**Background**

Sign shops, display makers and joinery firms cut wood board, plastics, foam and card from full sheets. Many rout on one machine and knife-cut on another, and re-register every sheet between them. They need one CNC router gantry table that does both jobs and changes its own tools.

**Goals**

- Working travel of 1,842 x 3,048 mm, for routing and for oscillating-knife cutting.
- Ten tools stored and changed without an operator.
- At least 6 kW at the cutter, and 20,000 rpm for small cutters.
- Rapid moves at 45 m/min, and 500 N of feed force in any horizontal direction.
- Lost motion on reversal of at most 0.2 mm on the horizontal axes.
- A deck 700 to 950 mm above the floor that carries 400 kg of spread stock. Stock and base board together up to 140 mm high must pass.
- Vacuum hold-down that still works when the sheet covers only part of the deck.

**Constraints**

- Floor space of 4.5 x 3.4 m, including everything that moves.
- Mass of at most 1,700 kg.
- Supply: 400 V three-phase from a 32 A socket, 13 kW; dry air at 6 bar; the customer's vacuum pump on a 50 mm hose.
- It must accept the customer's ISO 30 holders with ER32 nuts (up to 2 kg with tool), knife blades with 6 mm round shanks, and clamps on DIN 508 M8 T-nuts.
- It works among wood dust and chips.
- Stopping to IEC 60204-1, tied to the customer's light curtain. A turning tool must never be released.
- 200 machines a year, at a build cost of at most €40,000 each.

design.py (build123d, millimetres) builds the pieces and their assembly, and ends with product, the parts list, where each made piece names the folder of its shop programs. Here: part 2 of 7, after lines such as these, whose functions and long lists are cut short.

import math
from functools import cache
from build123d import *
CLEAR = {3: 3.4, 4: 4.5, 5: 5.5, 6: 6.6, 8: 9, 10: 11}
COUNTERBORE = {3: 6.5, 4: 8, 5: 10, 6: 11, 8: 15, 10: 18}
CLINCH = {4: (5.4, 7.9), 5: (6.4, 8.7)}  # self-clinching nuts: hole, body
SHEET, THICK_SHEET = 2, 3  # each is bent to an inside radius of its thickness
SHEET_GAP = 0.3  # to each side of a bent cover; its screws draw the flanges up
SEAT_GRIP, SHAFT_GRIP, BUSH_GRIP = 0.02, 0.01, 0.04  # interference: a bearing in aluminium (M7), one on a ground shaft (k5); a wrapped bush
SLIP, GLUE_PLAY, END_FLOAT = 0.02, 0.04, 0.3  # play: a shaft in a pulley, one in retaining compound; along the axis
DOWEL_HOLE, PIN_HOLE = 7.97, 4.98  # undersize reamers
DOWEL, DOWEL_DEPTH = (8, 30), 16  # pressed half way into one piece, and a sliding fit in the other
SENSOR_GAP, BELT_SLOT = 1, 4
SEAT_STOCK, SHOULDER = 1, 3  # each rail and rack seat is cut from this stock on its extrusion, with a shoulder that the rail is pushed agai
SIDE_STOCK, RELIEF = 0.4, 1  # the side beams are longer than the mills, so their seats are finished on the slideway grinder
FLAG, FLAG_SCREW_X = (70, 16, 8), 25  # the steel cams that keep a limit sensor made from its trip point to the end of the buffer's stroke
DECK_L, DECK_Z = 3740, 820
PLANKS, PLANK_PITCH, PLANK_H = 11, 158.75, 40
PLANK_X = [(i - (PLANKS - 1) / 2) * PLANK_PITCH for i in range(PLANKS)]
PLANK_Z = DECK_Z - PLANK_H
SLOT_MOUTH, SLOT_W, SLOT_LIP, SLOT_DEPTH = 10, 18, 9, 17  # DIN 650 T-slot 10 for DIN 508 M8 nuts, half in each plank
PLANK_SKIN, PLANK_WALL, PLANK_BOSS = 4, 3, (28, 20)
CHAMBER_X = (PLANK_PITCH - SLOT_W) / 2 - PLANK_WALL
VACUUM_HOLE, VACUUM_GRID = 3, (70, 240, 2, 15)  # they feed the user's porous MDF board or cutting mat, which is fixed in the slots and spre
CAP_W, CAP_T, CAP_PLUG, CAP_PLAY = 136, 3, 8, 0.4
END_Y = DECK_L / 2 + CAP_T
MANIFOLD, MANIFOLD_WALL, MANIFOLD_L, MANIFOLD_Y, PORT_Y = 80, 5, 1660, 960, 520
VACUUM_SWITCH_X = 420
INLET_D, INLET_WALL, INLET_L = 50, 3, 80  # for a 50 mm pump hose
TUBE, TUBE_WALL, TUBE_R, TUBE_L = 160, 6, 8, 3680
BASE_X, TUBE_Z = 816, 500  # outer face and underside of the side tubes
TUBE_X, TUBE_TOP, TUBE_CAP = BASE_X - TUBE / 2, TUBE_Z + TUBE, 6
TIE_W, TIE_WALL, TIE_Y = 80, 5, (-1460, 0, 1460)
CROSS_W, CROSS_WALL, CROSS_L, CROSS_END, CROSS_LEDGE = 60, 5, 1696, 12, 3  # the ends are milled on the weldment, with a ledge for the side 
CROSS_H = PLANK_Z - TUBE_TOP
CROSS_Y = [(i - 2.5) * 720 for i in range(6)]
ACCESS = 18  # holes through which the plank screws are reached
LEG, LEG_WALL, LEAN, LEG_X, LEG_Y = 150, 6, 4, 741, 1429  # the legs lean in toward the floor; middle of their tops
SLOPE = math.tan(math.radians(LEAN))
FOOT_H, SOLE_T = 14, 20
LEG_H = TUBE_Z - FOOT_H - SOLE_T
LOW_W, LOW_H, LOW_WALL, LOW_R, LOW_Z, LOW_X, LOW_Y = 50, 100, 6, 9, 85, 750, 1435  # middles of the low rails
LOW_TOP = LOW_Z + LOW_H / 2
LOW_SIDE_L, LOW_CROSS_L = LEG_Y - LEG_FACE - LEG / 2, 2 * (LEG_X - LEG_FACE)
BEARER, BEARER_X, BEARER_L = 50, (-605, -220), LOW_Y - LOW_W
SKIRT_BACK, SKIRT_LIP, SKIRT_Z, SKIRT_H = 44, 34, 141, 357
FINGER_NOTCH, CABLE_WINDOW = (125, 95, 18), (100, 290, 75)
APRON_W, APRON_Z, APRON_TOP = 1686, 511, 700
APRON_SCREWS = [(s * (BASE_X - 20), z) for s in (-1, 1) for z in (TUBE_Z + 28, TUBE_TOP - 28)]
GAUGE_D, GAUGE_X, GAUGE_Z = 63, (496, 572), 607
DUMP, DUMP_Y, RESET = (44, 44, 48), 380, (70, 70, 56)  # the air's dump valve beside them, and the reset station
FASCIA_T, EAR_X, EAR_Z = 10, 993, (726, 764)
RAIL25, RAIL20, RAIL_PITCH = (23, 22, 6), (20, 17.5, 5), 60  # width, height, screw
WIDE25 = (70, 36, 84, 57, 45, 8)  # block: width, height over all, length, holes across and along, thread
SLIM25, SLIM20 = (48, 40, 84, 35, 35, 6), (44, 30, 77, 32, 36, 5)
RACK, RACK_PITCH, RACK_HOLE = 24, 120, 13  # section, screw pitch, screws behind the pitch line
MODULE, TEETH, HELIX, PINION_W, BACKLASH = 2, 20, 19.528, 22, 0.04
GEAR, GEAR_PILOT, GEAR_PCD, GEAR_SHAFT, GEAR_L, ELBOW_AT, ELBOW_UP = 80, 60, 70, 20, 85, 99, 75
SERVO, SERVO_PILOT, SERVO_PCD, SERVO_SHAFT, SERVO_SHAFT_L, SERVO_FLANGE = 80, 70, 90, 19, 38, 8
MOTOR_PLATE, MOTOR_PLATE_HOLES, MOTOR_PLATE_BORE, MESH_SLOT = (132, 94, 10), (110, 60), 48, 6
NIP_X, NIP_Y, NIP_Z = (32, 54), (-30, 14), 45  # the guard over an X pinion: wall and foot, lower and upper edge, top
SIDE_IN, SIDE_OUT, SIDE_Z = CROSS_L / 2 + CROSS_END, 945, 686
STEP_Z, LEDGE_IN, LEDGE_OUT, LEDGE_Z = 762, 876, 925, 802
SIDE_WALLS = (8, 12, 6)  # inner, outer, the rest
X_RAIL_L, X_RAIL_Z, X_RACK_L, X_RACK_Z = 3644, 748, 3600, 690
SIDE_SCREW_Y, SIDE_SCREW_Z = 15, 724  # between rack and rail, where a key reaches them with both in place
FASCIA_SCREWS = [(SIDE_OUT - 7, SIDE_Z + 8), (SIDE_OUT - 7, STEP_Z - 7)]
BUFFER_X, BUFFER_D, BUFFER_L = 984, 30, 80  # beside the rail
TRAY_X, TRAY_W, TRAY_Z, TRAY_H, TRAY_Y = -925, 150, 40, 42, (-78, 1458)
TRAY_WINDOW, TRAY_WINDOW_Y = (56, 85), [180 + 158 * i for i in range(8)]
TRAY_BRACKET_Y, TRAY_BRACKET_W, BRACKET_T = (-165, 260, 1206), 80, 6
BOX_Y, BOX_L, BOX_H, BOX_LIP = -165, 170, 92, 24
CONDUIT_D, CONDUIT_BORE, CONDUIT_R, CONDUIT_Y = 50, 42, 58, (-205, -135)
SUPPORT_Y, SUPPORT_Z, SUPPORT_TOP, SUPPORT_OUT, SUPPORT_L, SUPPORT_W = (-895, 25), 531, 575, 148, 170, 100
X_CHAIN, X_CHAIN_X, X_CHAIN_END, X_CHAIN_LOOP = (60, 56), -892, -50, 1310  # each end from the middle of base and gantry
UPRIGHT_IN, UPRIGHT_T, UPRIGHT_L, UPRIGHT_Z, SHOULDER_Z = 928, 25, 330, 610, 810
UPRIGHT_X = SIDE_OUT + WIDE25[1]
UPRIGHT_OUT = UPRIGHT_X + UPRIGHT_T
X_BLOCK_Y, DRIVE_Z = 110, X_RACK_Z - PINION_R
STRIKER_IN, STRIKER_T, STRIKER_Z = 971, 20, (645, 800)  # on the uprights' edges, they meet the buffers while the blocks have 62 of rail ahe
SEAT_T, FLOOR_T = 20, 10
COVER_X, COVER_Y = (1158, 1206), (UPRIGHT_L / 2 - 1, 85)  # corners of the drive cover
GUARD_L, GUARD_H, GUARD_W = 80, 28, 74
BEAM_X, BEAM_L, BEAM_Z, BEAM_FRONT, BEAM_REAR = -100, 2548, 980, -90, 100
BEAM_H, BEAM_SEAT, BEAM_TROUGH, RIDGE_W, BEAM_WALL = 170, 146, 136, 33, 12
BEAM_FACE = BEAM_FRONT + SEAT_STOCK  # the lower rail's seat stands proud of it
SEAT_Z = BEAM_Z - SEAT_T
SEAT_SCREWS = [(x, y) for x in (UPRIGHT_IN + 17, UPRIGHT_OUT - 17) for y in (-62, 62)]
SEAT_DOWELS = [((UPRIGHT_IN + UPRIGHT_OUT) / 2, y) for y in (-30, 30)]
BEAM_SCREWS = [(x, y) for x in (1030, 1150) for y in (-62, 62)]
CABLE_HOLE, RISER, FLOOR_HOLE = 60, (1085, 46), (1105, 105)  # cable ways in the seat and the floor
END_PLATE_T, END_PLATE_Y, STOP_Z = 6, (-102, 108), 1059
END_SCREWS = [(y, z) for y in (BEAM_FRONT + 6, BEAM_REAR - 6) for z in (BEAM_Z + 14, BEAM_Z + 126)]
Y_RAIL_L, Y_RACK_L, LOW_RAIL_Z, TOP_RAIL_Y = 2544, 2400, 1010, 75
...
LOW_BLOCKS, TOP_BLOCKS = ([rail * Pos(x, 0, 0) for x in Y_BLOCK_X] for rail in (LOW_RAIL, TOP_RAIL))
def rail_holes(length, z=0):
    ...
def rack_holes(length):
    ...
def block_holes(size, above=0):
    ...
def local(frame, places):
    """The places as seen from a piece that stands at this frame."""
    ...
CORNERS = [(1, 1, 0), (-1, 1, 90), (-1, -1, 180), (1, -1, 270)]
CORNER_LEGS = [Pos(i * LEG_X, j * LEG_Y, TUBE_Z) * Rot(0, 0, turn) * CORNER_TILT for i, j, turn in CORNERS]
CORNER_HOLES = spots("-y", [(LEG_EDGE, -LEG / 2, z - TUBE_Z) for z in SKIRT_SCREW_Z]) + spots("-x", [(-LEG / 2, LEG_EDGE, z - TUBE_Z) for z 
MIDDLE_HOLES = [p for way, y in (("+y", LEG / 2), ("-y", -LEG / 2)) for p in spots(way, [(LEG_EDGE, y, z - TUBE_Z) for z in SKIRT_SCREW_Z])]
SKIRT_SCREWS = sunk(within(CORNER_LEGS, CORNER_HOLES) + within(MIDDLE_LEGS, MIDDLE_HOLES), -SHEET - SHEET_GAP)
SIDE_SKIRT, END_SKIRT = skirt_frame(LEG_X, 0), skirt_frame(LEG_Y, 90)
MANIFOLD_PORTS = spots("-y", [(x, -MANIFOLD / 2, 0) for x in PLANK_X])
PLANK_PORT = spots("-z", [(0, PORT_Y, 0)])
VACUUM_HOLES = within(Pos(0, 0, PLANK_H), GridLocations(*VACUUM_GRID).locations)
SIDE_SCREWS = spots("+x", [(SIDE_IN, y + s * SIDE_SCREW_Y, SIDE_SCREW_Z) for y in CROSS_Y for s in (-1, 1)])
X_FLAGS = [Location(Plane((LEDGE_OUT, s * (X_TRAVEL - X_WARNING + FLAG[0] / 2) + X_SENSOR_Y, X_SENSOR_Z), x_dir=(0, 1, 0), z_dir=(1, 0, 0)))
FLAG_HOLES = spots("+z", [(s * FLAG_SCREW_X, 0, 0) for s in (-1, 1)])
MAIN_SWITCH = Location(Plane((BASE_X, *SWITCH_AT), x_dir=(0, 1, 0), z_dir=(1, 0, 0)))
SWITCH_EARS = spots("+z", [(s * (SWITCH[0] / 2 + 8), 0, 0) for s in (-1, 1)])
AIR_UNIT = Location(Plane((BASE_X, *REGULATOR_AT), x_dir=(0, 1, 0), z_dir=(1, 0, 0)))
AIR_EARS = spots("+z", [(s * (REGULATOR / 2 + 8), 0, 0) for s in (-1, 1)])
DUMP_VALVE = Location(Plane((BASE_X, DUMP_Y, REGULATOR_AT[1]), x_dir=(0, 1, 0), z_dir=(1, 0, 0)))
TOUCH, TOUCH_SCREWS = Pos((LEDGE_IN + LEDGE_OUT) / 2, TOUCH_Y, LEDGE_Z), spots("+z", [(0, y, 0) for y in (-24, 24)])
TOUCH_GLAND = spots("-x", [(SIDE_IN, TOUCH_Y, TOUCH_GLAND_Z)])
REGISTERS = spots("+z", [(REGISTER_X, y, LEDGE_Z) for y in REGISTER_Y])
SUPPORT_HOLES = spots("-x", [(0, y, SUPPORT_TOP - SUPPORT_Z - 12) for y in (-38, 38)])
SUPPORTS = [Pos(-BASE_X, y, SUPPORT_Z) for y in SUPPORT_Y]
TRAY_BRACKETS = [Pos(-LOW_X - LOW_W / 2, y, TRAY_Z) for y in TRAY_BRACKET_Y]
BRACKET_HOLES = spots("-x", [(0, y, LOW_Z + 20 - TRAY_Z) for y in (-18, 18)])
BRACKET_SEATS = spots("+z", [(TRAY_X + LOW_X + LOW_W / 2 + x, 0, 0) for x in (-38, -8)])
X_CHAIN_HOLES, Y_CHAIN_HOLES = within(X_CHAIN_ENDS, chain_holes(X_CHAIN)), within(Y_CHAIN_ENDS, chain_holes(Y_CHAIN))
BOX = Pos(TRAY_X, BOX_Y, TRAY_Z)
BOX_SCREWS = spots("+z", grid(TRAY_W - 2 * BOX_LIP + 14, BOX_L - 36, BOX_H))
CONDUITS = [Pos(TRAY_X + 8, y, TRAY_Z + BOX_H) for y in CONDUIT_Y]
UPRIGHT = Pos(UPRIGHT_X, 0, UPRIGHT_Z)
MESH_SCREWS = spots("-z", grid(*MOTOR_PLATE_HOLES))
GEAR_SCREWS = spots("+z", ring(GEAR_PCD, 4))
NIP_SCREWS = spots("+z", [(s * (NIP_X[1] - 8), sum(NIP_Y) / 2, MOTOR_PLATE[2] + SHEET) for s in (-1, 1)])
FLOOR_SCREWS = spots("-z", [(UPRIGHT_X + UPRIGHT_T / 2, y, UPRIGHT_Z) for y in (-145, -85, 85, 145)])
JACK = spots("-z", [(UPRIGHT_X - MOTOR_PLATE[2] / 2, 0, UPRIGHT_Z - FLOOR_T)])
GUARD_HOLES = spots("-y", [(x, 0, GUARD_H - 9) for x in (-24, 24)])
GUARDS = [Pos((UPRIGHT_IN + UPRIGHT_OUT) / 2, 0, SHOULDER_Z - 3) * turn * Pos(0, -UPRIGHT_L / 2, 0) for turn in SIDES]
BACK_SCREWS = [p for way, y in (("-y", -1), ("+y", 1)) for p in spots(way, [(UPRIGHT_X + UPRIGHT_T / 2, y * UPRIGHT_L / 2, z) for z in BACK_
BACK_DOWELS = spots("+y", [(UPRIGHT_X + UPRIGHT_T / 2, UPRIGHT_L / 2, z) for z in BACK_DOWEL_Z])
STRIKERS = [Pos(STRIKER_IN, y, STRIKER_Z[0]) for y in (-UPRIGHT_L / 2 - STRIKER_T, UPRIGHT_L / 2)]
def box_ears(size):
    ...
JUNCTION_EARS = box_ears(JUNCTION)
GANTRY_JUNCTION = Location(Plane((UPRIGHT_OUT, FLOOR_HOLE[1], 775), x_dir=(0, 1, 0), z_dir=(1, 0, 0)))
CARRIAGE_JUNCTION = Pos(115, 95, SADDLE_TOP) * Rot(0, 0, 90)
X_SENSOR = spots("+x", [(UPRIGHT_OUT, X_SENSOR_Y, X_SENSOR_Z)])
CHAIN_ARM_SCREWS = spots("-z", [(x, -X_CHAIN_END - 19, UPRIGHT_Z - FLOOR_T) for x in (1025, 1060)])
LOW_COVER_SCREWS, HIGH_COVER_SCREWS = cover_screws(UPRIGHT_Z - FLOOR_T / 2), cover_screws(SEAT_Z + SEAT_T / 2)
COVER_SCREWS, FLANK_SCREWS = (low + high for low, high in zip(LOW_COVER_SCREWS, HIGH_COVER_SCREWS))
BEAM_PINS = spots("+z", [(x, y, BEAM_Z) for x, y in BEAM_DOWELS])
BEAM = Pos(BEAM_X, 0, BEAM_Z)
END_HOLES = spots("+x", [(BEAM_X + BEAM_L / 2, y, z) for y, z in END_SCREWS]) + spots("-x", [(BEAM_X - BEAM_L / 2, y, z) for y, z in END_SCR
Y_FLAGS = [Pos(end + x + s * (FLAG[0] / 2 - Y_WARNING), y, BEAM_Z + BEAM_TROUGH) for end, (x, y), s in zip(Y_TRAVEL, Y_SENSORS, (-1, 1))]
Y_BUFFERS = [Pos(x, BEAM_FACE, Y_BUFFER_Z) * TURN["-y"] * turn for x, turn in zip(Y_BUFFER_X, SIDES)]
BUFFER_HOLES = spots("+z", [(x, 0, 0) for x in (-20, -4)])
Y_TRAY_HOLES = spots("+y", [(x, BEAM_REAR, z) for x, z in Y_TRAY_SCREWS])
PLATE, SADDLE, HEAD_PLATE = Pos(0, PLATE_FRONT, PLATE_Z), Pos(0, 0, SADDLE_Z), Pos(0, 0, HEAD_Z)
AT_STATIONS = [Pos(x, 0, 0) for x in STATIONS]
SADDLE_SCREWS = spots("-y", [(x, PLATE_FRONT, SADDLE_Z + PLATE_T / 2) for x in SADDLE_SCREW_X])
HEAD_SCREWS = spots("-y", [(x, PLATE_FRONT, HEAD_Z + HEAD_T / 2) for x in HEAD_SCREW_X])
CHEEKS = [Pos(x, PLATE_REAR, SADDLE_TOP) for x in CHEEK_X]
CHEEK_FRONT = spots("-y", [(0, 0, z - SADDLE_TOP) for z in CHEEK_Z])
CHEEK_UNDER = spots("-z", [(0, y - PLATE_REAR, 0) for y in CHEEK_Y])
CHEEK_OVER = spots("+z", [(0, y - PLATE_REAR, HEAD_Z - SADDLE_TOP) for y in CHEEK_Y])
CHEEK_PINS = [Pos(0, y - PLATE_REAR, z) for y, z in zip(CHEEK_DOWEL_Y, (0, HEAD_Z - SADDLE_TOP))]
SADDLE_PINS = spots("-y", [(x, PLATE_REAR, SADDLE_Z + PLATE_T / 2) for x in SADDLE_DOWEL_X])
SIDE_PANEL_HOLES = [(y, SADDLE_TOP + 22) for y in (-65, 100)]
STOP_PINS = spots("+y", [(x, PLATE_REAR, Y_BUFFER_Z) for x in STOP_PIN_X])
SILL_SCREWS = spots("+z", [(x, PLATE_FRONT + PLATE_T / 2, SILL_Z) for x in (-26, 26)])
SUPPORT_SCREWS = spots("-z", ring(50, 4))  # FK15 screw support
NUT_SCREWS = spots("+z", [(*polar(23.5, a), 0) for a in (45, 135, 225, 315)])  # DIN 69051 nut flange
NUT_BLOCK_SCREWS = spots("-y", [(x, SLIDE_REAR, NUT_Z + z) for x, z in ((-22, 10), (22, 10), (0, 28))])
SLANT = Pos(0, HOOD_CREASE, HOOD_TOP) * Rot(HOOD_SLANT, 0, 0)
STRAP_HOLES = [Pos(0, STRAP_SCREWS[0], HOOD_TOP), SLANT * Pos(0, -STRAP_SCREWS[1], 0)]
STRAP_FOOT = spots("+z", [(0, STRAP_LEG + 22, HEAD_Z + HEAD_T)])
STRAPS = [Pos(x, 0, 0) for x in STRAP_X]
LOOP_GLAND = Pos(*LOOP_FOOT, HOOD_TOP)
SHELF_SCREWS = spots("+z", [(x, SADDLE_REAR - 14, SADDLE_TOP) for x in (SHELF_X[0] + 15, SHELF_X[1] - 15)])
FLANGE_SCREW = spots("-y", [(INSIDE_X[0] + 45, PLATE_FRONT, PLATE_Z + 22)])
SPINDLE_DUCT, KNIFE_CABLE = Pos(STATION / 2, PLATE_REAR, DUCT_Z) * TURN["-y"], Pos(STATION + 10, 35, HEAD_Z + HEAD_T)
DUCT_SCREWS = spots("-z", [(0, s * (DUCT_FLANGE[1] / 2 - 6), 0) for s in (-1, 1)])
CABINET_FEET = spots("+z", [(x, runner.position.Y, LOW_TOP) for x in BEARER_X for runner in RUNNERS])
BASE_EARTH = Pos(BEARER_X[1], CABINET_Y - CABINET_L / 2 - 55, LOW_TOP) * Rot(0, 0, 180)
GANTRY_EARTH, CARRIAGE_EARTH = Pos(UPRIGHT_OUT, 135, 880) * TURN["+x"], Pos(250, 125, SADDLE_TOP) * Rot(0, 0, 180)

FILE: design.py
# ======================================================================== base

def make_side_tube(left=False):
    with BuildPart() as tube:
        prism(box_section(TUBE, TUBE, TUBE_WALL), "y", -TUBE_L / 2, TUBE_L / 2)
        drill(spots("+z", [((PLANK_X[-1] - TUBE_X) * (-1 if left else 1), y, TUBE / 2) for y in CROSS_Y]), ACCESS, TUBE)
        if left:
            drill(local(Pos(-TUBE_X, 0, TUBE_Z + TUBE / 2), within(SUPPORTS, SUPPORT_HOLES)), 6, TUBE_WALL)
        else:
            drill(local(Pos(TUBE_X, 0, TUBE_Z + TUBE / 2), within(MAIN_SWITCH, SWITCH_EARS) + within(AIR_UNIT, AIR_EARS)), 5, TUBE_WALL)
            drill(local(Pos(TUBE_X, 0, TUBE_Z + TUBE / 2), within(DUMP_VALVE, box_ears(DUMP))), 4, TUBE_WALL)
    return tube.part


def make_left_side_tube():
    return make_side_tube(left=True)


def make_tube_cap():
    with BuildPart() as cap:
        prism(rectangle(1 - TUBE / 2, TUBE / 2 - 1, 1 - TUBE / 2, TUBE / 2 - 1, TUBE_R), "y", 0, TUBE_CAP)
        x, z = APRON_SCREWS[-1]
        drill(spots("+y", [(i * (x - TUBE_X), TUBE_CAP, j * (z - TUBE_Z - TUBE / 2)) for i in (-1, 1) for j in (-1, 1)]), 5, TUBE_CAP)
    return cap.part


def make_tie_tube():
    with BuildPart() as tube:
        prism(box_section(TIE_W, TUBE, TIE_WALL), "x", TUBE - BASE_X, BASE_X - TUBE)
        drill(spots("+y", [(x, TIE_W / 2, 0) for x in GAUGE_X]), ACCESS, TIE_W)  # vents, and the gauge lines' way
    return tube.part


def make_cross_tube():
    with BuildPart() as tube:
        prism(box_section(CROSS_W, CROSS_H, CROSS_WALL), "x", -CROSS_L / 2, CROSS_L / 2)
        clear(spots("+z", [(x, 0, CROSS_H / 2) for x in PLANK_X]), 8, CROSS_WALL)
        drill(spots("-z", [(x, 0, -CROSS_H / 2) for x in PLANK_X]), ACCESS, CROSS_WALL)
    return tube.part


def make_cross_end():
    middle = TUBE_TOP + CROSS_H / 2
    with BuildPart() as plate:
        prism(rectangle(-CROSS_W / 2, CROSS_W / 2, -CROSS_H / 2, CROSS_H / 2 - 3, TUBE_R), "x", 0, CROSS_END + CROSS_LEDGE)
        block(CROSS_END, CROSS_END + CROSS_LEDGE, -CROSS_W, CROSS_W, SIDE_Z - middle, CROSS_H, CUT)
        drill(spots("+x", [(CROSS_END, s * SIDE_SCREW_Y, SIDE_SCREW_Z - middle) for s in (-1, 1)]), 10, CROSS_END)
    return plate.part


def leg_length(bevel):
    return LEG_H * math.hypot(1, SLOPE, bevel)


def make_leg(bevel, holes):
    with BuildPart() as leg:
        prism(box_section(LEG, LEG, LEG_WALL), "z", -LEG_H - LEG / 4, LEG / 4)
        saw_off(0, SLOPE, bevel, Keep.BOTTOM)
        saw_off(-leg_length(bevel), SLOPE, bevel, Keep.TOP)
        drill(holes, 6, LEG_WALL)
    return leg.part


def make_corner_leg():
    return make_leg(SLOPE, CORNER_HOLES)


def make_middle_leg():
    return make_leg(0, MIDDLE_HOLES)


def make_sole():
    with BuildPart() as sole:
        prism(rectangle(-LEG / 2, LEG / 2, -LEG / 2, LEG / 2, TUBE_R), "z", 0, SOLE_T)
        drill([Pos(0, 0, SOLE_T)], 20, SOLE_T)
    return sole.part


def make_low_rail(brackets=()):
    """Along z from the middle leg; x is up."""
    with BuildPart() as rail:
        prism(box_section(LOW_H, LOW_W, LOW_WALL, LOW_R), "z", 0, LOW_SIDE_L + LOW_H)
        saw_off(LOW_SIDE_L, SLOPE, 0, Keep.BOTTOM)
        if brackets:
            drill(brackets, 6, LOW_WALL)
    return rail.part


LOW_RAILS = [Location(Plane((i * LOW_X, j * LEG / 2, LOW_Z), x_dir=(0, 0, 1), z_dir=(0, j, 0))) for i, j, _ in CORNERS]


def make_front_tray_rail():
    return make_low_rail(local(LOW_RAILS[2], within(TRAY_BRACKETS[:1], BRACKET_HOLES)))


def make_rear_tray_rail():
    return make_low_rail(local(LOW_RAILS[1], within(TRAY_BRACKETS[1:], BRACKET_HOLES)))


def make_low_cross_rail():
    with BuildPart() as rail:
        prism(box_section(LOW_H, LOW_W, LOW_WALL, LOW_R), "z", -LOW_CROSS_L / 2 - LOW_H, LOW_CROSS_L / 2 + LOW_H)
        saw_off(LOW_CROSS_L / 2, SLOPE, 0, Keep.BOTTOM)
        saw_off(-LOW_CROSS_L / 2, -SLOPE, 0, Keep.TOP)
    return rail.part


BEARERS = [Pos(x, -LOW_Y / 2, LOW_TOP - BEARER / 2) for x in BEARER_X]


def make_bearer():
    with BuildPart() as tube:
        prism(box_section(BEARER, BEARER, LOW_WALL, LOW_R), "y", -BEARER_L / 2, BEARER_L / 2)
        drill(local(BEARERS[1], [*CABINET_FEET[2:], BASE_EARTH]), 6, LOW_WALL)
    return tube.part


def make_manifold():
    with BuildPart() as tube:
        prism(box_section(MANIFOLD, MANIFOLD, MANIFOLD_WALL), "x", -MANIFOLD_L / 2, MANIFOLD_L / 2)
        drill(MANIFOLD_PORTS, 16, MANIFOLD_WALL)
        drill(spots("-z", [(0, 0, -MANIFOLD / 2)]), INLET_D - 2 * INLET_WALL, MANIFOLD_WALL)
        drill(spots("-z", [(x, 0, -MANIFOLD / 2) for x in (*GAUGE_X, VACUUM_SWITCH_X)]), 5, MANIFOLD_WALL)
    return tube.part


def make_manifold_cap():
    with BuildPart() as cap:
        prism(rectangle(2 - MANIFOLD / 2, MANIFOLD / 2 - 2, 2 - MANIFOLD / 2, MANIFOLD / 2 - 2, 6), "x", 0, THICK_SHEET)
    return cap.part


def make_inlet():
    with BuildPart() as pipe:
        boss([Location()], INLET_D, INLET_L)
        drill([Pos(0, 0, INLET_L)], INLET_D - 2 * INLET_WALL, INLET_L)
    return pipe.part


def leg_line(frame, leg, x, y, inward):
    """Where a skirt's bend meets a leg's face: its x at the skirt's lower and upper edge."""
    a, b = ((frame.inverse() * leg * Pos(x, y, z)).position for z in (0, -LEG_H))
    return [a.X + (b.X - a.X) * (h - a.Y) / (b.Y - a.Y) + inward * (SHEET_GAP + 0.04) for h in (0, SKIRT_H)]


def make_skirt(frame, left, right, window=False):
    wide, narrow, high = FINGER_NOTCH
    middle, back = (left[0] + right[0]) / 2, 2.5 * SHEET
    notch = [(middle - wide / 2, 0), (middle - narrow / 2, high, 3), (middle + narrow / 2, high, 3), (middle + wide / 2, 0)]
    opening = [(CABLE_WINDOW[0], 0), (CABLE_WINDOW[0], CABLE_WINDOW[2], 3), (CABLE_WINDOW[1], CABLE_WINDOW[2], 3), (CABLE_WINDOW[1], 0)] if window else []
    with BuildPart() as skirt:
        prism([(left[0] + back, 0), *opening, *notch, (right[0] - back, 0), (right[1] - back, SKIRT_H), (left[1] + back, SKIRT_H)], "z", 0, SHEET)
        flange((right[0], 0), (right[1], SKIRT_H), SKIRT_LIP, SHEET)
        flange((left[1], SKIRT_H), (left[0], 0), SKIRT_LIP, SHEET)
        prism(rectangle(-LEG_Y, LEG_Y, -10, 0), "z", 0, SKIRT_LIP, CUT)
        holes = [p for p in local(frame, SKIRT_SCREWS) if abs(p.position.Z) < SKIRT_LIP and left[1] - 1 < p.position.X < right[1] + 1]
        for hole in holes:
            edge = left if hole.position.X < middle else right
            drill([Location(Plane(hole.position, z_dir=Vector(SKIRT_H, edge[0] - edge[1], 0) * (1 if edge is left else -1))) * Pos(0, 0, 0.5)], 7, 3)
    return skirt.part


def make_window_skirt(window=True):
    return make_skirt(SIDE_SKIRT, [LEG / 2 + SHEET_GAP] * 2, leg_line(SIDE_SKIRT, CORNER_LEGS[0], LEG / 2 - SKIRT_BACK, -LEG / 2, -1), window)


def make_plain_skirt():
    return mirror(make_window_skirt(window=False), Plane.YZ)


def make_end_skirt():
    left = leg_line(END_SKIRT, CORNER_LEGS[0], -LEG / 2, LEG / 2 - SKIRT_BACK, 1)
    return make_skirt(END_SKIRT, left, [-x for x in left])


def make_apron():
    """The lower fascia: y is up from its lower edge, z back into the base."""
    with BuildPart() as apron:
        prism(rectangle(-APRON_W / 2, APRON_W / 2, 0, APRON_TOP - APRON_Z - 2.5 * SHEET, 0), "z", 0, SHEET)
        flange((APRON_W / 2, APRON_TOP - APRON_Z), (-APRON_W / 2, APRON_TOP - APRON_Z), 16, SHEET)
        clear(spots("-z", [(x, z - APRON_Z, 0) for x, z in APRON_SCREWS]), 5, SHEET)
        drill(spots("-z", [(-x, GAUGE_Z - APRON_Z, 0) for x in GAUGE_X]), GAUGE_D + 1, SHEET)
    return apron.part


def make_fascia():
    edge = SIDE_OUT + 3
    half = [(edge, SIDE_Z - 2, 2), (edge, EAR_Z[0], 2), (EAR_X, EAR_Z[0], 3), (EAR_X, EAR_Z[1], 3), (LEDGE_OUT + 10, EAR_Z[1], 8), (LEDGE_OUT + 10, LEDGE_Z, 3)]
    with BuildPart() as fascia:
        prism([(x, z - SIDE_Z, r) for x, z, r in both(half)], "y", 0, FASCIA_T)
        countersink(spots("+y", [(s * x, FASCIA_T, z - SIDE_Z) for s in (-1, 1) for x, z in FASCIA_SCREWS]), 5, FASCIA_T)
        drill(spots("+y", [(s * BUFFER_X, FASCIA_T, X_RAIL_Z - SIDE_Z) for s in (-1, 1)]), 6, FASCIA_T)
    return fascia.part


# ======================================================================== deck

def plank_section():
    edge, wall, (boss_w, boss_h) = PLANK_PITCH / 2, CHAMBER_X + PLANK_WALL, PLANK_BOSS
    skin, lip, ledge = PLANK_H - PLANK_SKIN, PLANK_H - SLOT_LIP, PLANK_H - SLOT_DEPTH
    outer = both([(wall, 0), (wall, ledge - PLANK_WALL), (edge - 0.25, ledge - PLANK_WALL), (edge - 0.25, ledge), (wall, ledge), (wall, lip),
                  (edge - SLOT_MOUTH / 2, lip), (edge - SLOT_MOUTH / 2, PLANK_H)])
    chamber = [(boss_w / 2, PLANK_WALL), (CHAMBER_X, PLANK_WALL), (CHAMBER_X, skin), (PLANK_WALL / 2, skin), (PLANK_WALL / 2, boss_h), (boss_w / 2, boss_h)]
    return outer, chamber, [(-x, z) for x, z in chamber]


def make_plank():
    with BuildPart() as plank:
        prism(outline(*plank_section()), "y", -DECK_L / 2, DECK_L / 2)
        drill(VACUUM_HOLES, VACUUM_HOLE, PLANK_SKIN)
        tap(spots("-z", [(0, y, 0) for y in CROSS_Y]), 8, 13)
        drill(PLANK_PORT, 20, PLANK_BOSS[1])  # M20 x 1.5, open to both chambers
        drill(PLANK_PORT, 18.5, PLANK_BOSS[1] + 6)
    return plank.part


def make_plank_cap():
    """It closes the plank at z = 0, with a hollow plug in each chamber."""
    x0, x1, y0, y1 = PLANK_BOSS[0] / 2 + CAP_PLAY, CHAMBER_X - CAP_PLAY, PLANK_WALL + CAP_PLAY, PLANK_H - PLANK_SKIN - CAP_PLAY
    with BuildPart() as cap:
        prism(rectangle(-CAP_W / 2, CAP_W / 2, 0, PLANK_H, 1), "z", -CAP_T, 0)
        for a, b in ((x0, x1), (-x1, -x0)):
            extrude(outline(rectangle(a, b, y0, y1, 3)), CAP_PLUG, taper=0.6)
            extrude(Plane.XY.offset(CAP_PLUG) * outline(rectangle(a + 1.8, b - 1.8, y0 + 1.8, y1 - 1.8, 1.5)), -CAP_PLUG, taper=1, mode=CUT)
    return cap.part


SIDE_BEAM = Pos(SIDE_IN, 0, SIDE_Z)
X_GUIDE_HOLES = local(SIDE_BEAM, within(X_RAIL, rail_holes(X_RAIL_L)) + sunk(within(RACKS[0], rack_holes(X_RACK_L)), RACK))


X_SHOULDERS = (X_RACK_Z + RACK - MODULE, X_RAIL_Z - RAIL25[0] / 2)  # the rack's and the rail's, on one land


def side_beam_section(stock=0):
    """With stock, it is the section as extruded."""
    inner, outer, wall = SIDE_WALLS
    shelf, seat, (rack, rail) = PLANK_Z - 2, SIDE_OUT + stock, X_SHOULDERS
    corner = [(seat, RELIEF), (SIDE_OUT - RELIEF, RELIEF), (SIDE_OUT - RELIEF, -RELIEF), (SIDE_OUT + RELIEF, -RELIEF), (SIDE_OUT + RELIEF, stock), (SIDE_OUT + SHOULDER, stock)]
    shape = [(SIDE_IN, SIDE_Z), (seat, SIDE_Z), *((x, rack - z) for x, z in corner), *((x, rail + z) for x, z in corner[::-1]), (seat, STEP_Z),
             (LEDGE_OUT, STEP_Z), (LEDGE_OUT, LEDGE_Z), (LEDGE_IN, LEDGE_Z), (LEDGE_IN, shelf), (SIDE_IN, shelf)]
    room = [(SIDE_IN + inner, SIDE_Z + wall), (SIDE_OUT - outer - 6, SIDE_Z + wall), (SIDE_OUT - outer, SIDE_Z + wall + 8), (SIDE_OUT - outer, STEP_Z - wall - 8),
            (SIDE_OUT - outer - 6, STEP_Z - wall), (LEDGE_OUT - inner, STEP_Z - wall), (LEDGE_OUT - inner, LEDGE_Z - wall), (LEDGE_IN + wall, LEDGE_Z - wall),
            (LEDGE_IN + wall, shelf - wall), (SIDE_IN + inner, shelf - wall)]
    return [[(x - SIDE_IN, z - SIDE_Z) for x, z in points] for points in (shape, room)]


def make_side_beam(left=False):
    with BuildPart() as beam:
        prism(outline(*side_beam_section()), "y", -END_Y, END_Y)
        drill(local(SIDE_BEAM, sunk(SIDE_SCREWS, SIDE_IN - SIDE_OUT - SHOULDER)), COUNTERBORE[10], SIDE_OUT + SHOULDER - SIDE_IN - SIDE_WALLS[0])
        clear(local(SIDE_BEAM, sunk(SIDE_SCREWS, -SIDE_WALLS[0])), 10, SIDE_WALLS[0])
        drill(X_GUIDE_HOLES, 6, SIDE_WALLS[1] + 6)
        drill(local(SIDE_BEAM, within(X_FLAGS[:1] if left else X_FLAGS, FLAG_HOLES)), 4, SIDE_WALLS[0])
        for way, y in (("+y", END_Y), ("-y", -END_Y)):
            tap(local(SIDE_BEAM, spots(way, [(x, y, z) for x, z in FASCIA_SCREWS])), 5, 14)
        if not left:
            drill(local(SIDE_BEAM, within(TOUCH, TOUCH_SCREWS)), 4, SIDE_WALLS[2])
            drill(local(SIDE_BEAM, [TOUCH]), 11, SIDE_WALLS[2])
            drill(local(SIDE_BEAM, REGISTERS), 8, SIDE_WALLS[2])
            drill(local(SIDE_BEAM, TOUCH_GLAND), 12, SIDE_WALLS[0])  # M12 x 1.5
    return beam.part


def make_left_side_beam():
    return make_side_beam(left=True)


def make_flag():
    long, wide, t = FLAG
    with BuildPart() as flag:
        prism(rectangle(-long / 2, long / 2, -wide / 2, wide / 2, 2), "z", 0, t)
        countersink(sunk(FLAG_HOLES, -t), 4, t)
    return flag.part


# ======================================================================== X chain tray

TRAY = Pos(TRAY_X, TRAY_Y[0], TRAY_Z)


def make_tray():
    with BuildPart() as tray:
        prism(folded([(-TRAY_W / 2, TRAY_H), (-TRAY_W / 2, 0), (TRAY_W / 2, 0), (TRAY_W / 2, TRAY_H)], THICK_SHEET), "y", 0, TRAY_Y[1] - TRAY_Y[0])
        for y in TRAY_WINDOW_Y:  # chips fall through these
            prism(rectangle(-44, TRAY_WINDOW[0] - 44, y - TRAY_Y[0] - TRAY_WINDOW[1] / 2, y - TRAY_Y[0] + TRAY_WINDOW[1] / 2, 4), "z", 0, THICK_SHEET, CUT)
        clear(local(TRAY, sunk(within(TRAY_BRACKETS[1:], BRACKET_SEATS), -THICK_SHEET)), 6, THICK_SHEET)
        clear(local(TRAY, sunk(X_CHAIN_HOLES[:2], -THICK_SHEET)), 4, THICK_SHEET)
    return tray.part


def make_tray_bracket():
    reach = TRAY_X - TRAY_W / 2 + LOW_X + LOW_W / 2 + 5
    with BuildPart() as bracket:
        prism(folded([(reach, -BRACKET_T), (0, -BRACKET_T), (0, LOW_TOP - TRAY_Z - 14)], BRACKET_T), "y", -TRAY_BRACKET_W / 2, TRAY_BRACKET_W / 2)
        clear(sunk(BRACKET_HOLES, -BRACKET_T), 6, BRACKET_T)
        drill(BRACKET_SEATS, 6, BRACKET_T)
    return bracket.part


def make_conduit_box():
    side, top, end = TRAY_W / 2, BOX_H - THICK_SHEET, BOX_L / 2 - 2 * THICK_SHEET - 0.5
    with BuildPart() as box:
        prism(folded([(BOX_LIP - side, top), (-side, top), (-side, 0), (side, 0), (side, top), (side - BOX_LIP, top)], THICK_SHEET), "y", -end, end)
        drill(sunk(BOX_SCREWS, THICK_SHEET), CLINCH[4][0], THICK_SHEET)
        clear(local(BOX, sunk(within(TRAY_BRACKETS[0], BRACKET_SEATS), -THICK_SHEET)), 6, THICK_SHEET)
    return box.part


def make_box_lid():
    with BuildPart() as lid:
        prism(folded([(BOX_L / 2, 0), (BOX_L / 2, BOX_H), (-BOX_L / 2, BOX_H), (-BOX_L / 2, 0)], THICK_SHEET), "x", -TRAY_W / 2, TRAY_W / 2)
        clear(BOX_SCREWS, 4, THICK_SHEET)
        drill(local(BOX, CONDUITS), CONDUIT_D + 0.5, THICK_SHEET)
        block(-10, TRAY_W / 2 - 10, BOX_L / 2 - THICK_SHEET, BOX_L / 2, 0, X_CHAIN[1] + 6, CUT)
    return lid.part


def make_chain_support():
    """A shelf with a ramp at each end, on which the chain's upper run lands."""
    flat, drop = SUPPORT_L / 2 - 57, 36
    with BuildPart() as shelf:
        prism(folded([(SUPPORT_L / 2, -drop), (flat, 0), (-flat, 0), (-SUPPORT_L / 2, -drop)], THICK_SHEET), "x", -SUPPORT_OUT, -THICK_SHEET)
    return shelf.part


def make_support_plate():
    with BuildPart() as plate:
        prism(rectangle(-SUPPORT_W / 2, SUPPORT_W / 2, -24, SUPPORT_TOP - SUPPORT_Z, 3), "x", -THICK_SHEET, 0)
        clear(sunk(SUPPORT_HOLES, -THICK_SHEET), 6, THICK_SHEET)
    return plate.part


# ======================================================================== gantry

def make_upright():
    top, step, window = SEAT_Z - UPRIGHT_Z, SHOULDER_Z - UPRIGHT_Z, GEAR / 2 + 2
    with BuildPart() as upright:
        prism([(0, 0), (UPRIGHT_T, 0), (UPRIGHT_T, top), (UPRIGHT_IN - UPRIGHT_X, top), (UPRIGHT_IN - UPRIGHT_X, step), (0, step)], "y", -UPRIGHT_L / 2, UPRIGHT_L / 2)
        prism(rectangle(-window, window, -20, DRIVE_Z - UPRIGHT_Z + window + MESH_SLOT / 2, 12), "x", 0, UPRIGHT_T, CUT)
        counterbore(local(UPRIGHT, within(X_BLOCKS, block_holes(WIDE25, UPRIGHT_T))), 8, UPRIGHT_T)
        slot(local(UPRIGHT, sunk(within(X_DRIVE, MESH_SCREWS), -UPRIGHT_T)), CLEAR[8], CLEAR[8] + MESH_SLOT, UPRIGHT_T)
        drill(local(UPRIGHT, X_SENSOR), 8, UPRIGHT_T)  # M8 x 1
        tap(local(UPRIGHT, spots("+z", [(x, y, SEAT_Z) for x, y in SEAT_SCREWS])), 10, 25)
        drill(local(UPRIGHT, spots("+z", [(x, y, SEAT_Z) for x, y in SEAT_DOWELS]) + BACK_DOWELS), DOWEL_HOLE, 16)
        tap(local(UPRIGHT, [*FLOOR_SCREWS, GANTRY_EARTH]), 6, 14)
        tap(local(UPRIGHT, BACK_SCREWS), 8, 20)
        tap(local(UPRIGHT, within(GUARDS, GUARD_HOLES)), 5, 10)
        tap(local(UPRIGHT, within(GANTRY_JUNCTION, JUNCTION_EARS)), 4, 10)
    return upright.part


def make_x_striker():
    with BuildPart() as striker:
        prism(rectangle(0, UPRIGHT_OUT - STRIKER_IN, 0, STRIKER_Z[1] - STRIKER_Z[0], 3), "y", 0, STRIKER_T)
        clear(local(STRIKERS[1], sunk(BACK_SCREWS[2:], -STRIKER_T)), 8, STRIKER_T)
    return striker.part


def cover_plan(inset):
    """The rear half of the drive cover's outline, from its side to the upright."""
    back = inset * math.tan(math.atan2(COVER_X[1] - COVER_X[0], COVER_Y[0] - COVER_Y[1]) / 2)
    across = inset * math.tan(math.atan2(COVER_Y[0] - COVER_Y[1], COVER_X[1] - COVER_X[0]) / 2)
    return [(COVER_X[1] - inset, COVER_Y[1] - back), (COVER_X[0] - across, COVER_Y[0] - inset), (UPRIGHT_OUT, COVER_Y[0] - inset)]


def shelf_plan(inner):
    half = [*((x, y, 4) for x, y in cover_plan(SHEET)[:2]), (inner, COVER_Y[0] - SHEET, 2)]
    return [(x - UPRIGHT_X, s * (y - SHEET_GAP), r) for s, points in ((1, half), (-1, half[::-1])) for x, y, r in points]


SEAT, FLOOR = Pos(UPRIGHT_X, 0, SEAT_Z), Pos(UPRIGHT_X, 0, UPRIGHT_Z - FLOOR_T)


def make_beam_seat():
    with BuildPart() as seat:
        prism(shelf_plan(UPRIGHT_IN), "z", 0, SEAT_T)
        counterbore(local(SEAT, spots("+z", [(x, y, BEAM_Z) for x, y in SEAT_SCREWS])), 10, SEAT_T)
        drill(local(SEAT, spots("+z", [(x, y, BEAM_Z) for x, y in SEAT_DOWELS])), 8, SEAT_T)
        clear(local(SEAT, spots("+z", [(x, y, BEAM_Z) for x, y in BEAM_SCREWS])), 10, SEAT_T)
        drill(local(SEAT, BEAM_PINS), DOWEL_HOLE, SEAT_T)
        drill(local(SEAT, [Pos(*RISER, BEAM_Z)]), CABLE_HOLE, SEAT_T)
        tap(local(SEAT, sunk(sum(HIGH_COVER_SCREWS, []), SHEET)), 4, 10)
    return seat.part

def make_cover_floor():
    with BuildPart() as floor:
        prism(shelf_plan(UPRIGHT_X - 14), "z", 0, FLOOR_T)
        clear(local(FLOOR, sunk(FLOOR_SCREWS, -FLOOR_T)), 6, FLOOR_T)
        drill(local(FLOOR, JACK), 8, FLOOR_T)
        drill(local(FLOOR, CHAIN_ARM_SCREWS), 6, FLOOR_T)
        slot(local(FLOOR, [Pos(*FLOOR_HOLE, UPRIGHT_Z) * Rot(0, 0, 90)]), CABLE_HOLE, 2 * CABLE_HOLE, FLOOR_T)
        tap(local(FLOOR, sunk(sum(LOW_COVER_SCREWS, []), SHEET)), 4, 10)
    return floor.part


COVER_H = BEAM_Z - UPRIGHT_Z + FLOOR_T - 0.5
COVER_WAY = (COVER_X[1] - COVER_X[0] + 2, COVER_Y[1] - COVER_Y[0], 0)  # it comes off along its open facet, clear of the changer


def make_drive_cover():
    side, corner, end = [(x - UPRIGHT_X, y) for x, y in cover_plan(0)]
    with BuildPart() as cover:
        prism(folded([*((x, -y) for x, y in (end, corner, side)), side, corner], SHEET), "z", 0, COVER_H)
        drill(local(FLOOR, COVER_SCREWS), 4.5, SHEET)
    return cover.part


def make_cover_flank():
    """On the left it lies behind the changer, and stays on."""
    with BuildPart() as flank:
        prism(rectangle(UPRIGHT_T, COVER_X[0] - UPRIGHT_X - SHEET, 0, COVER_H), "y", COVER_Y[0] - SHEET, COVER_Y[0])
        clear(local(FLOOR, FLANK_SCREWS), 4, SHEET)
    return flank.part


def make_rail_guard():
    with BuildPart() as guard:
        prism(folded([(-GUARD_L, 0), (0, 0), (0, GUARD_H)], THICK_SHEET), "x", -GUARD_W / 2, GUARD_W / 2)
        clear(sunk(GUARD_HOLES, -THICK_SHEET), 5, THICK_SHEET)
    return guard.part


def make_motor_plate():
    w, h, t = MOTOR_PLATE
    with BuildPart() as plate:
        prism(rectangle(-w / 2, w / 2, -h / 2, h / 2, 4), "z", 0, t)
        drill([Pos(0, 0, t)], MOTOR_PLATE_BORE, t)
        drill([TURN["-z"]], GEAR_PILOT, 3.2)
        lead_in([TURN["-z"]], GEAR_PILOT)
        counterbore(sunk(GEAR_SCREWS, -t), 6, t, 5.5)
        drill(MESH_SCREWS, 8, t)
        drill(sunk(NIP_SCREWS, SHEET), 4, t)
    return plate.part


def make_pinion_guard():
    """It keeps fingers out of the mesh, and is open below for chips."""
    (wall, foot), seat = NIP_X, MOTOR_PLATE[2] + SHEET
    with BuildPart() as guard:
        prism(folded(both([(foot, seat), (wall, seat), (wall, NIP_Z)]), SHEET), "y", *NIP_Y)
        clear(NIP_SCREWS, 4, SHEET)
    return guard.part


CHAIN_ARM = Pos(UPRIGHT_X, -X_CHAIN_END, UPRIGHT_Z - FLOOR_T - SHELF_T)


def make_chain_arm():
    with BuildPart() as arm:
        prism(rectangle(-X_CHAIN_X - X_CHAIN[0] / 2 - 10 - UPRIGHT_X, 95, -38, 0, 4), "z", 0, SHELF_T)
        clear(local(CHAIN_ARM, sunk(CHAIN_ARM_SCREWS, -SHELF_T)), 6, SHELF_T)
        clear(local(ENDS[1] * CHAIN_ARM, sunk(X_CHAIN_HOLES[2:], -SHELF_T)), 4, SHELF_T)
    return arm.part


Y_SHOULDERS = (LOW_RAIL_Z - RAIL25[0] / 2 - BEAM_Z, TOP_RAIL_Y + RAIL25[0] / 2, BEAM_FRONT + RIDGE_W)  # under the lower rail, behind the top one, before the rack
Y_SEAT_EDGES = (Y_SHOULDERS[0] + RAIL25[0] + 2, TOP_RAIL_Y - 19, Y_SHOULDERS[2] + RACK)
LOW_GUIDE_HOLES = local(Pos(0, 0, BEAM_Z), within(LOW_RAIL, rail_holes(Y_RAIL_L)))
TOP_GUIDE_HOLES = local(Pos(0, 0, BEAM_Z), within(TOP_RAIL, rail_holes(Y_RAIL_L))) + local(GANTRY * BEAM, sunk(within(RACKS[2], rack_holes(Y_RACK_L)), RACK))


def beam_section(stock=0):
    """With stock, it is the section as extruded."""
    (lip, back, ridge), (pad, rail, rack), top, seat = Y_SHOULDERS, Y_SEAT_EDGES, BEAM_SEAT + stock, BEAM_FRONT - stock
    shape = [(BEAM_FRONT - SHOULDER, -stock), (BEAM_REAR, -stock), (BEAM_REAR, BEAM_SEAT + SHOULDER), (back - stock, BEAM_SEAT + SHOULDER), (back - stock, top), (rail, top),
             (rail, BEAM_TROUGH), (rack, BEAM_TROUGH), (rack, top), (ridge + stock, top), (ridge + stock, BEAM_H), (BEAM_FACE, BEAM_H),
             (BEAM_FACE, pad), (seat, pad), (seat, lip + stock), (BEAM_FRONT - SHOULDER, lip + stock)]
    front, rear, under = BEAM_FRONT + BEAM_WALL, BEAM_REAR - BEAM_WALL, BEAM_SEAT - 16
    room = [(front, BEAM_WALL), (rear, BEAM_WALL), (rear, under), (ridge - 9, under), (ridge - 9, BEAM_H - 8), (front, BEAM_H - 8)]
    return shape, room


def make_beam():
    with BuildPart() as beam:
        prism(outline(*beam_section()), "x", -BEAM_L / 2, BEAM_L / 2)
        drill(LOW_GUIDE_HOLES, 6, BEAM_WALL)
        drill(TOP_GUIDE_HOLES, 6, 16)
        drill(local(BEAM, within(SIDES, spots("-z", [(x, y, BEAM_Z) for x, y in BEAM_SCREWS]))), 10, BEAM_WALL)
        drill(local(BEAM, within(SIDES, spots("-z", [(*RISER, BEAM_Z)])) + spots("+y", [(Y_CHAIN_EXIT, BEAM_REAR, Y_TRAY_Z + 32)])), CABLE_HOLE, BEAM_WALL)
        drill(local(BEAM, within(SIDES, behind(BEAM_PINS, 0))), DOWEL[0], BEAM_WALL)
        drill(local(BEAM, within(Y_BUFFERS, BUFFER_HOLES)), 6, BEAM_WALL)
        drill(local(BEAM, Y_TRAY_HOLES), 5, BEAM_WALL)
        drill(local(BEAM, within(Y_FLAGS, FLAG_HOLES)), 4, 6)
        tap(local(BEAM, END_HOLES), 5, 14)
    return beam.part


def make_end_plate():
    (front, rear), ear = END_PLATE_Y, BEAM_H - 12
    with BuildPart() as plate:
        prism([(front, 0, 3), (rear, 0, 3), (rear, ear, 3), (rear - 28, ear, 3), (rear - 50, BEAM_TROUGH, 6), (front + 52, BEAM_TROUGH, 6), (front + 30, BEAM_H, 3), (front, BEAM_H, 3)], "x", 0, END_PLATE_T)
        clear(spots("-x", [(0, y, z - BEAM_Z) for y, z in END_SCREWS]), 5, END_PLATE_T)
        drill(spots("-x", [(0, 0, STOP_Z - BEAM_Z)]), 22.5, END_PLATE_T)  # IEC 60947-5-1 push button hole
    return plate.part


Y_TRAY = Pos(0, BEAM_REAR, Y_TRAY_Z)


def make_y_tray():
    out = Y_TRAY_OUT - BEAM_REAR
    with BuildPart() as tray:
        prism(folded([(0, 66), (0, 0), (out, 0), (out, 38)], SHEET), "x", *Y_TRAY_X)
        clear(local(Y_TRAY, sunk(Y_TRAY_HOLES, -SHEET)), 5, SHEET)
        prism(rectangle(Y_CHAIN_EXIT - 30, Y_CHAIN_EXIT + 30, 9, 80, 4), "y", 0, SHEET, CUT)
        clear(local(GANTRY * Y_TRAY, sunk(Y_CHAIN_HOLES[:2], -SHEET)), 4, SHEET)
    return tray.part


# ======================================================================== carriage

def make_carriage_plate():
    top = PLATE_TOP - PLATE_Z
    sill = SILL_Z - PLATE_Z
    half = [(SLOT / 2, top), (SLOT / 2, sill + 14), (SLOT / 2 + 7, sill + 14, 6.5), (SLOT / 2 + 7, sill, 6.5)]  # with a relief for the cutter
    slots = [(x + p[0], *p[1:]) for x in STATIONS[::-1] for p in both(half)]
    with BuildPart() as plate:
        prism([(INSIDE_X[0], 0), (INSIDE_X[1], 0), (INSIDE_X[1], top), *slots, (INSIDE_X[0], top)], "y", 0, PLATE_T)
        counterbore(local(PLATE, within(LOW_BLOCKS, block_holes(SLIM25, PLATE_T)) + HEAD_SCREWS), 6, PLATE_T)
        counterbore(local(PLATE, SADDLE_SCREWS), 8, PLATE_T)
        counterbore(local(PLATE, sunk(within(CHEEKS, CHEEK_FRONT), -PLATE_T)), 5, PLATE_T)
        drill(local(PLATE, within(within(AT_STATIONS, Z_RAILS), rail_holes(Z_RAIL_L)) + FLANGE_SCREW), 5, PLATE_T)
        drill(local(PLATE, STOP_PINS), STOP_SPIGOT[0], PLATE_T)
        lead_in(local(PLATE, STOP_PINS), STOP_SPIGOT[0])
        drill(local(PLATE, sunk(SADDLE_PINS, -PLATE_T)), DOWEL[0], PLATE_T)
        drill(local(PLATE, spots("-y", [(x + Z_SENSOR[0], PLATE_FRONT, Z_SENSOR[1]) for x in STATIONS])), 8, PLATE_T)  # M8 x 1
        slot(local(PLATE, [SPINDLE_DUCT * TURN["-z"]]), DUCT[0] + 0.6, DUCT[1] + 0.6, PLATE_T)
        drill(local(PLATE, within(SPINDLE_DUCT, DUCT_SCREWS)), 4, PLATE_T)
        tap(local(PLATE, within(AT_STATIONS, SILL_SCREWS)), 5, 14)
    return plate.part


def make_saddle():
    notches = [p for x in STATIONS for p in ((x - SLOT / 2, PLATE_REAR), (x - SLOT / 2, SCREW_Y + 34, 7), (x + SLOT / 2, SCREW_Y + 34, 7), (x + SLOT / 2, PLATE_REAR))]
    window = rectangle(Y_DRIVE_X - GEAR / 2 - 2, Y_DRIVE_X + GEAR / 2 + 2, Y_DRIVE_Y - GEAR / 2 - 5, Y_DRIVE_Y + GEAR / 2 + 5, 7)
    with BuildPart() as saddle:
        prism(outline([(INSIDE_X[0], PLATE_REAR), *notches, (INSIDE_X[1], PLATE_REAR), (INSIDE_X[1], SADDLE_REAR), (INSIDE_X[0], SADDLE_REAR)], window), "z", 0, PLATE_T)
        counterbore(local(SADDLE, within(TOP_BLOCKS, block_holes(WIDE25, PLATE_T))), 8, PLATE_T)
        slot(local(SADDLE, sunk(within(Y_DRIVE, MESH_SCREWS), -PLATE_T)), CLEAR[8], CLEAR[8] + MESH_SLOT, PLATE_T)
        counterbore(local(SADDLE, sunk(within(CHEEKS, CHEEK_UNDER), -PLATE_T)), 5, PLATE_T)
        drill([Pos(*at, PLATE_T) for at in Y_SENSORS], 8, PLATE_T)  # M8 x 1
        drill(local(SADDLE, within(CHEEKS, CHEEK_PINS[:1])), DOWEL_HOLE, PLATE_T)
        drill(local(SADDLE, SADDLE_PINS), DOWEL_HOLE, DOWEL_DEPTH)
        drill(local(SADDLE, [*SHELF_SCREWS, CARRIAGE_EARTH]), 6, PLATE_T)
        tap(local(SADDLE, within(CARRIAGE_JUNCTION, JUNCTION_EARS)), 4, 10)
        tap(local(SADDLE, sunk(SADDLE_SCREWS, PLATE_T)), 8, 18)
    return saddle.part


def make_cheek():
    long, short, high = SADDLE_REAR - PLATE_REAR - 10, HEAD_REAR - PLATE_REAR, HEAD_Z - SADDLE_TOP
    with BuildPart() as cheek:
        prism(outline([(0, 0), (long, 0), (long, 45), (short, high), (0, high)], rectangle(40, short - 35, 45, high - 40, 20)), "x", -CHEEK_T / 2, CHEEK_T / 2)
        tap(CHEEK_FRONT + CHEEK_UNDER + CHEEK_OVER, 5, 14)
        drill(behind(CHEEK_PINS[:1], 0), DOWEL[0], DOWEL_DEPTH)
        drill(CHEEK_PINS[1:], DOWEL_HOLE, DOWEL_DEPTH)
        drill(spots("+x", [(CHEEK_T / 2, y - PLATE_REAR, z - SADDLE_TOP) for y, z in SIDE_PANEL_HOLES]), 5, CHEEK_T)
    return cheek.part


def make_head_plate():
    """It ties the carriage plate's prongs, and carries the ball screws and their motors."""
    tongue, tip = SLOT / 2 - 7, SCREW_Y - 27
    tongues = [p for x in STATIONS for p in ((x - tongue, PLATE_REAR, 6), (x - tongue, tip, 4), (x + tongue, tip, 4), (x + tongue, PLATE_REAR, 6))]
    window = rectangle(Y_DRIVE_X - 45, Y_DRIVE_X + 45, Y_DRIVE_Y - 48, Y_DRIVE_Y + 48, 7)
    motors = within(AT_STATIONS, [Pos(0, SCREW_Y + Z_BELT, HEAD_T)])
    with BuildPart() as plate:
        prism(outline([(INSIDE_X[0], PLATE_REAR), *tongues, (INSIDE_X[1], PLATE_REAR), (INSIDE_X[1], HEAD_REAR), (INSIDE_X[0], HEAD_REAR)], window), "z", 0, HEAD_T)
        drill(within(AT_STATIONS, [Pos(0, SCREW_Y, HEAD_T)]), 40, HEAD_T)
        lead_in(within(AT_STATIONS, spots("-z", [(0, SCREW_Y, 0)])), 40)
        drill(local(HEAD_PLATE, sunk(within(CHEEKS, CHEEK_PINS[1:]), -HEAD_T)), DOWEL[0], HEAD_T)
        slot(motors, SERVO_PILOT + 0.2, SERVO_PILOT + 0.2 + BELT_SLOT, HEAD_T)  # each motor slides back to tighten its belt
        drill(within(AT_STATIONS, within(Pos(0, SCREW_Y, 0), SUPPORT_SCREWS)), 5, HEAD_T)
        slot(within(motors, spots("+z", ring(SERVO_PCD, 4))), CLEAR[6], CLEAR[6] + BELT_SLOT, HEAD_T)
        clear(local(HEAD_PLATE, sunk(within(CHEEKS, CHEEK_OVER), -HEAD_T)), 5, HEAD_T)
        drill(local(HEAD_PLATE, within(STRAPS, STRAP_FOOT)), 5, HEAD_T)
        drill(local(HEAD_PLATE, [KNIFE_CABLE]), LEAD_HOLE, HEAD_T)
        tap(local(HEAD_PLATE, sunk(HEAD_SCREWS, PLATE_T)), 6, 14)
    return plate.part


FOOT_BLOCK = Pos(0, SCREW_Y, SILL_Z)


def make_foot_block():
    """It holds the ball screw's 6002 bearing, which floats as the screw warms."""
    with BuildPart() as foot:
        prism(rectangle(2 - SLOT / 2, SLOT / 2 - 2, -22, 22, 4), "z", 0, PLATE_T)
        drill([Pos(0, 0, PLATE_T)], 32, 10 + END_FLOAT)
        drill([Pos(0, 0, PLATE_T)], 27, PLATE_T)
        lead_in([Pos(0, 0, PLATE_T)], 32)
        counterbore(local(FOOT_BLOCK, sunk(SILL_SCREWS, -PLATE_T)), 5, PLATE_T)
    return foot.part


NUT_HOUSING = Pos(0, SCREW_Y, NUT_Z)


def make_nut_block():
    w, h = NUT_BLOCK
    with BuildPart() as housing:
        prism(rectangle(-w / 2, w / 2, SLIDE_REAR - SCREW_Y, 26, 3), "z", 0, h)
        drill([Pos(0, 0, h)], 36, h)
        lead_in([Pos(0, 0, h)], 36)
        tap(sunk(NUT_SCREWS, -h), 6, 14)
        tap(local(NUT_HOUSING, NUT_BLOCK_SCREWS), 6, 12)
    return housing.part


def make_sleeve(bore, d, length):
    with BuildPart() as sleeve:
        turned([(bore / 2, 0), (d / 2 - 0.5, 0), (d / 2, 0.5), (d / 2, length - 0.5), (d / 2 - 0.5, length), (bore / 2, length)])
    return sleeve.part


def make_stop_pin():
    """Its spigot is pressed into the carriage plate, which takes the blow."""
    (d, length), r, deep = STOP_PIN, (STOP_SPIGOT[0] + BUSH_GRIP) / 2, STOP_SPIGOT[1]
    with BuildPart() as pin:
        turned([(0, -deep), (r - 1, -deep), (r, 1 - deep), (r, 0), (d / 2, 0), (d / 2, length - 1), (d / 2 - 1, length), (0, length)])
    return pin.part


def make_cable_duct():
    """It stands still between the slides, so that neither rubs the leads; z runs forward from the carriage plate's back."""
    (wide, high, long), (across, tall, t) = DUCT, DUCT_FLANGE
    with BuildPart() as duct:
        prism(rectangle(-across / 2, across / 2, -tall / 2, tall / 2, 5), "z", -t, 0)
        with BuildSketch():
            SlotOverall(high, wide, rotation=90)
        extrude(amount=long)
        slot([Pos(0, 0, long)], wide - 2 * DUCT_WALL, high - 2 * DUCT_WALL, long + t)
        fillet([edge for end in (0, -1) for wire in duct.faces().sort_by(Axis.Z)[end].inner_wires() for edge in wire.edges()], 1)
        clear(sunk(DUCT_SCREWS, -t), 4, t)
    return duct.part


def make_flange_spacer():
    return make_sleeve(*FLANGE_SPACER)


SHELF = Pos(0, SADDLE_REAR, SADDLE_TOP)


def make_chain_shelf():
    with BuildPart() as shelf:
        prism(rectangle(*SHELF_X, -26, Y_CHAIN_Y + Y_CHAIN[0] / 2 + 8 - SADDLE_REAR, 4), "z", 0, SHELF_T)
        clear(local(SHELF, sunk(SHELF_SCREWS, -SHELF_T)), 6, SHELF_T)
        clear(local(CARRIAGE * SHELF, sunk(Y_CHAIN_HOLES[2:], -SHELF_T)), 4, SHELF_T)
    return shelf.part


HOOD = Pos(0, 0, HOOD_HEM)


def make_hood():
    rise = HOOD_TOP - HOOD_HEM
    with BuildPart() as hood:
        prism(folded([(HOOD_REAR, 0), (HOOD_REAR, rise), (HOOD_CREASE, rise), (HOOD_FRONT, HOOD_EAVES - HOOD_HEM)], SHEET), "x", *HOOD_X)
        for x, down, d in HOOD_HOLES + HOOD_VENTS:
            drill(local(HOOD, [SLANT * Pos(x, -down, 0)]), d, SHEET)
        drill(local(HOOD, [LOOP_GLAND]), 20.5, SHEET)
        clear(local(HOOD, within(STRAPS, STRAP_HOLES)), 5, SHEET)
        prism(rectangle(SHELF_X[0] - 3, 60, -10, 70, 6), "y", HOOD_REAR - SHEET, HOOD_REAR, CUT)
    return hood.part
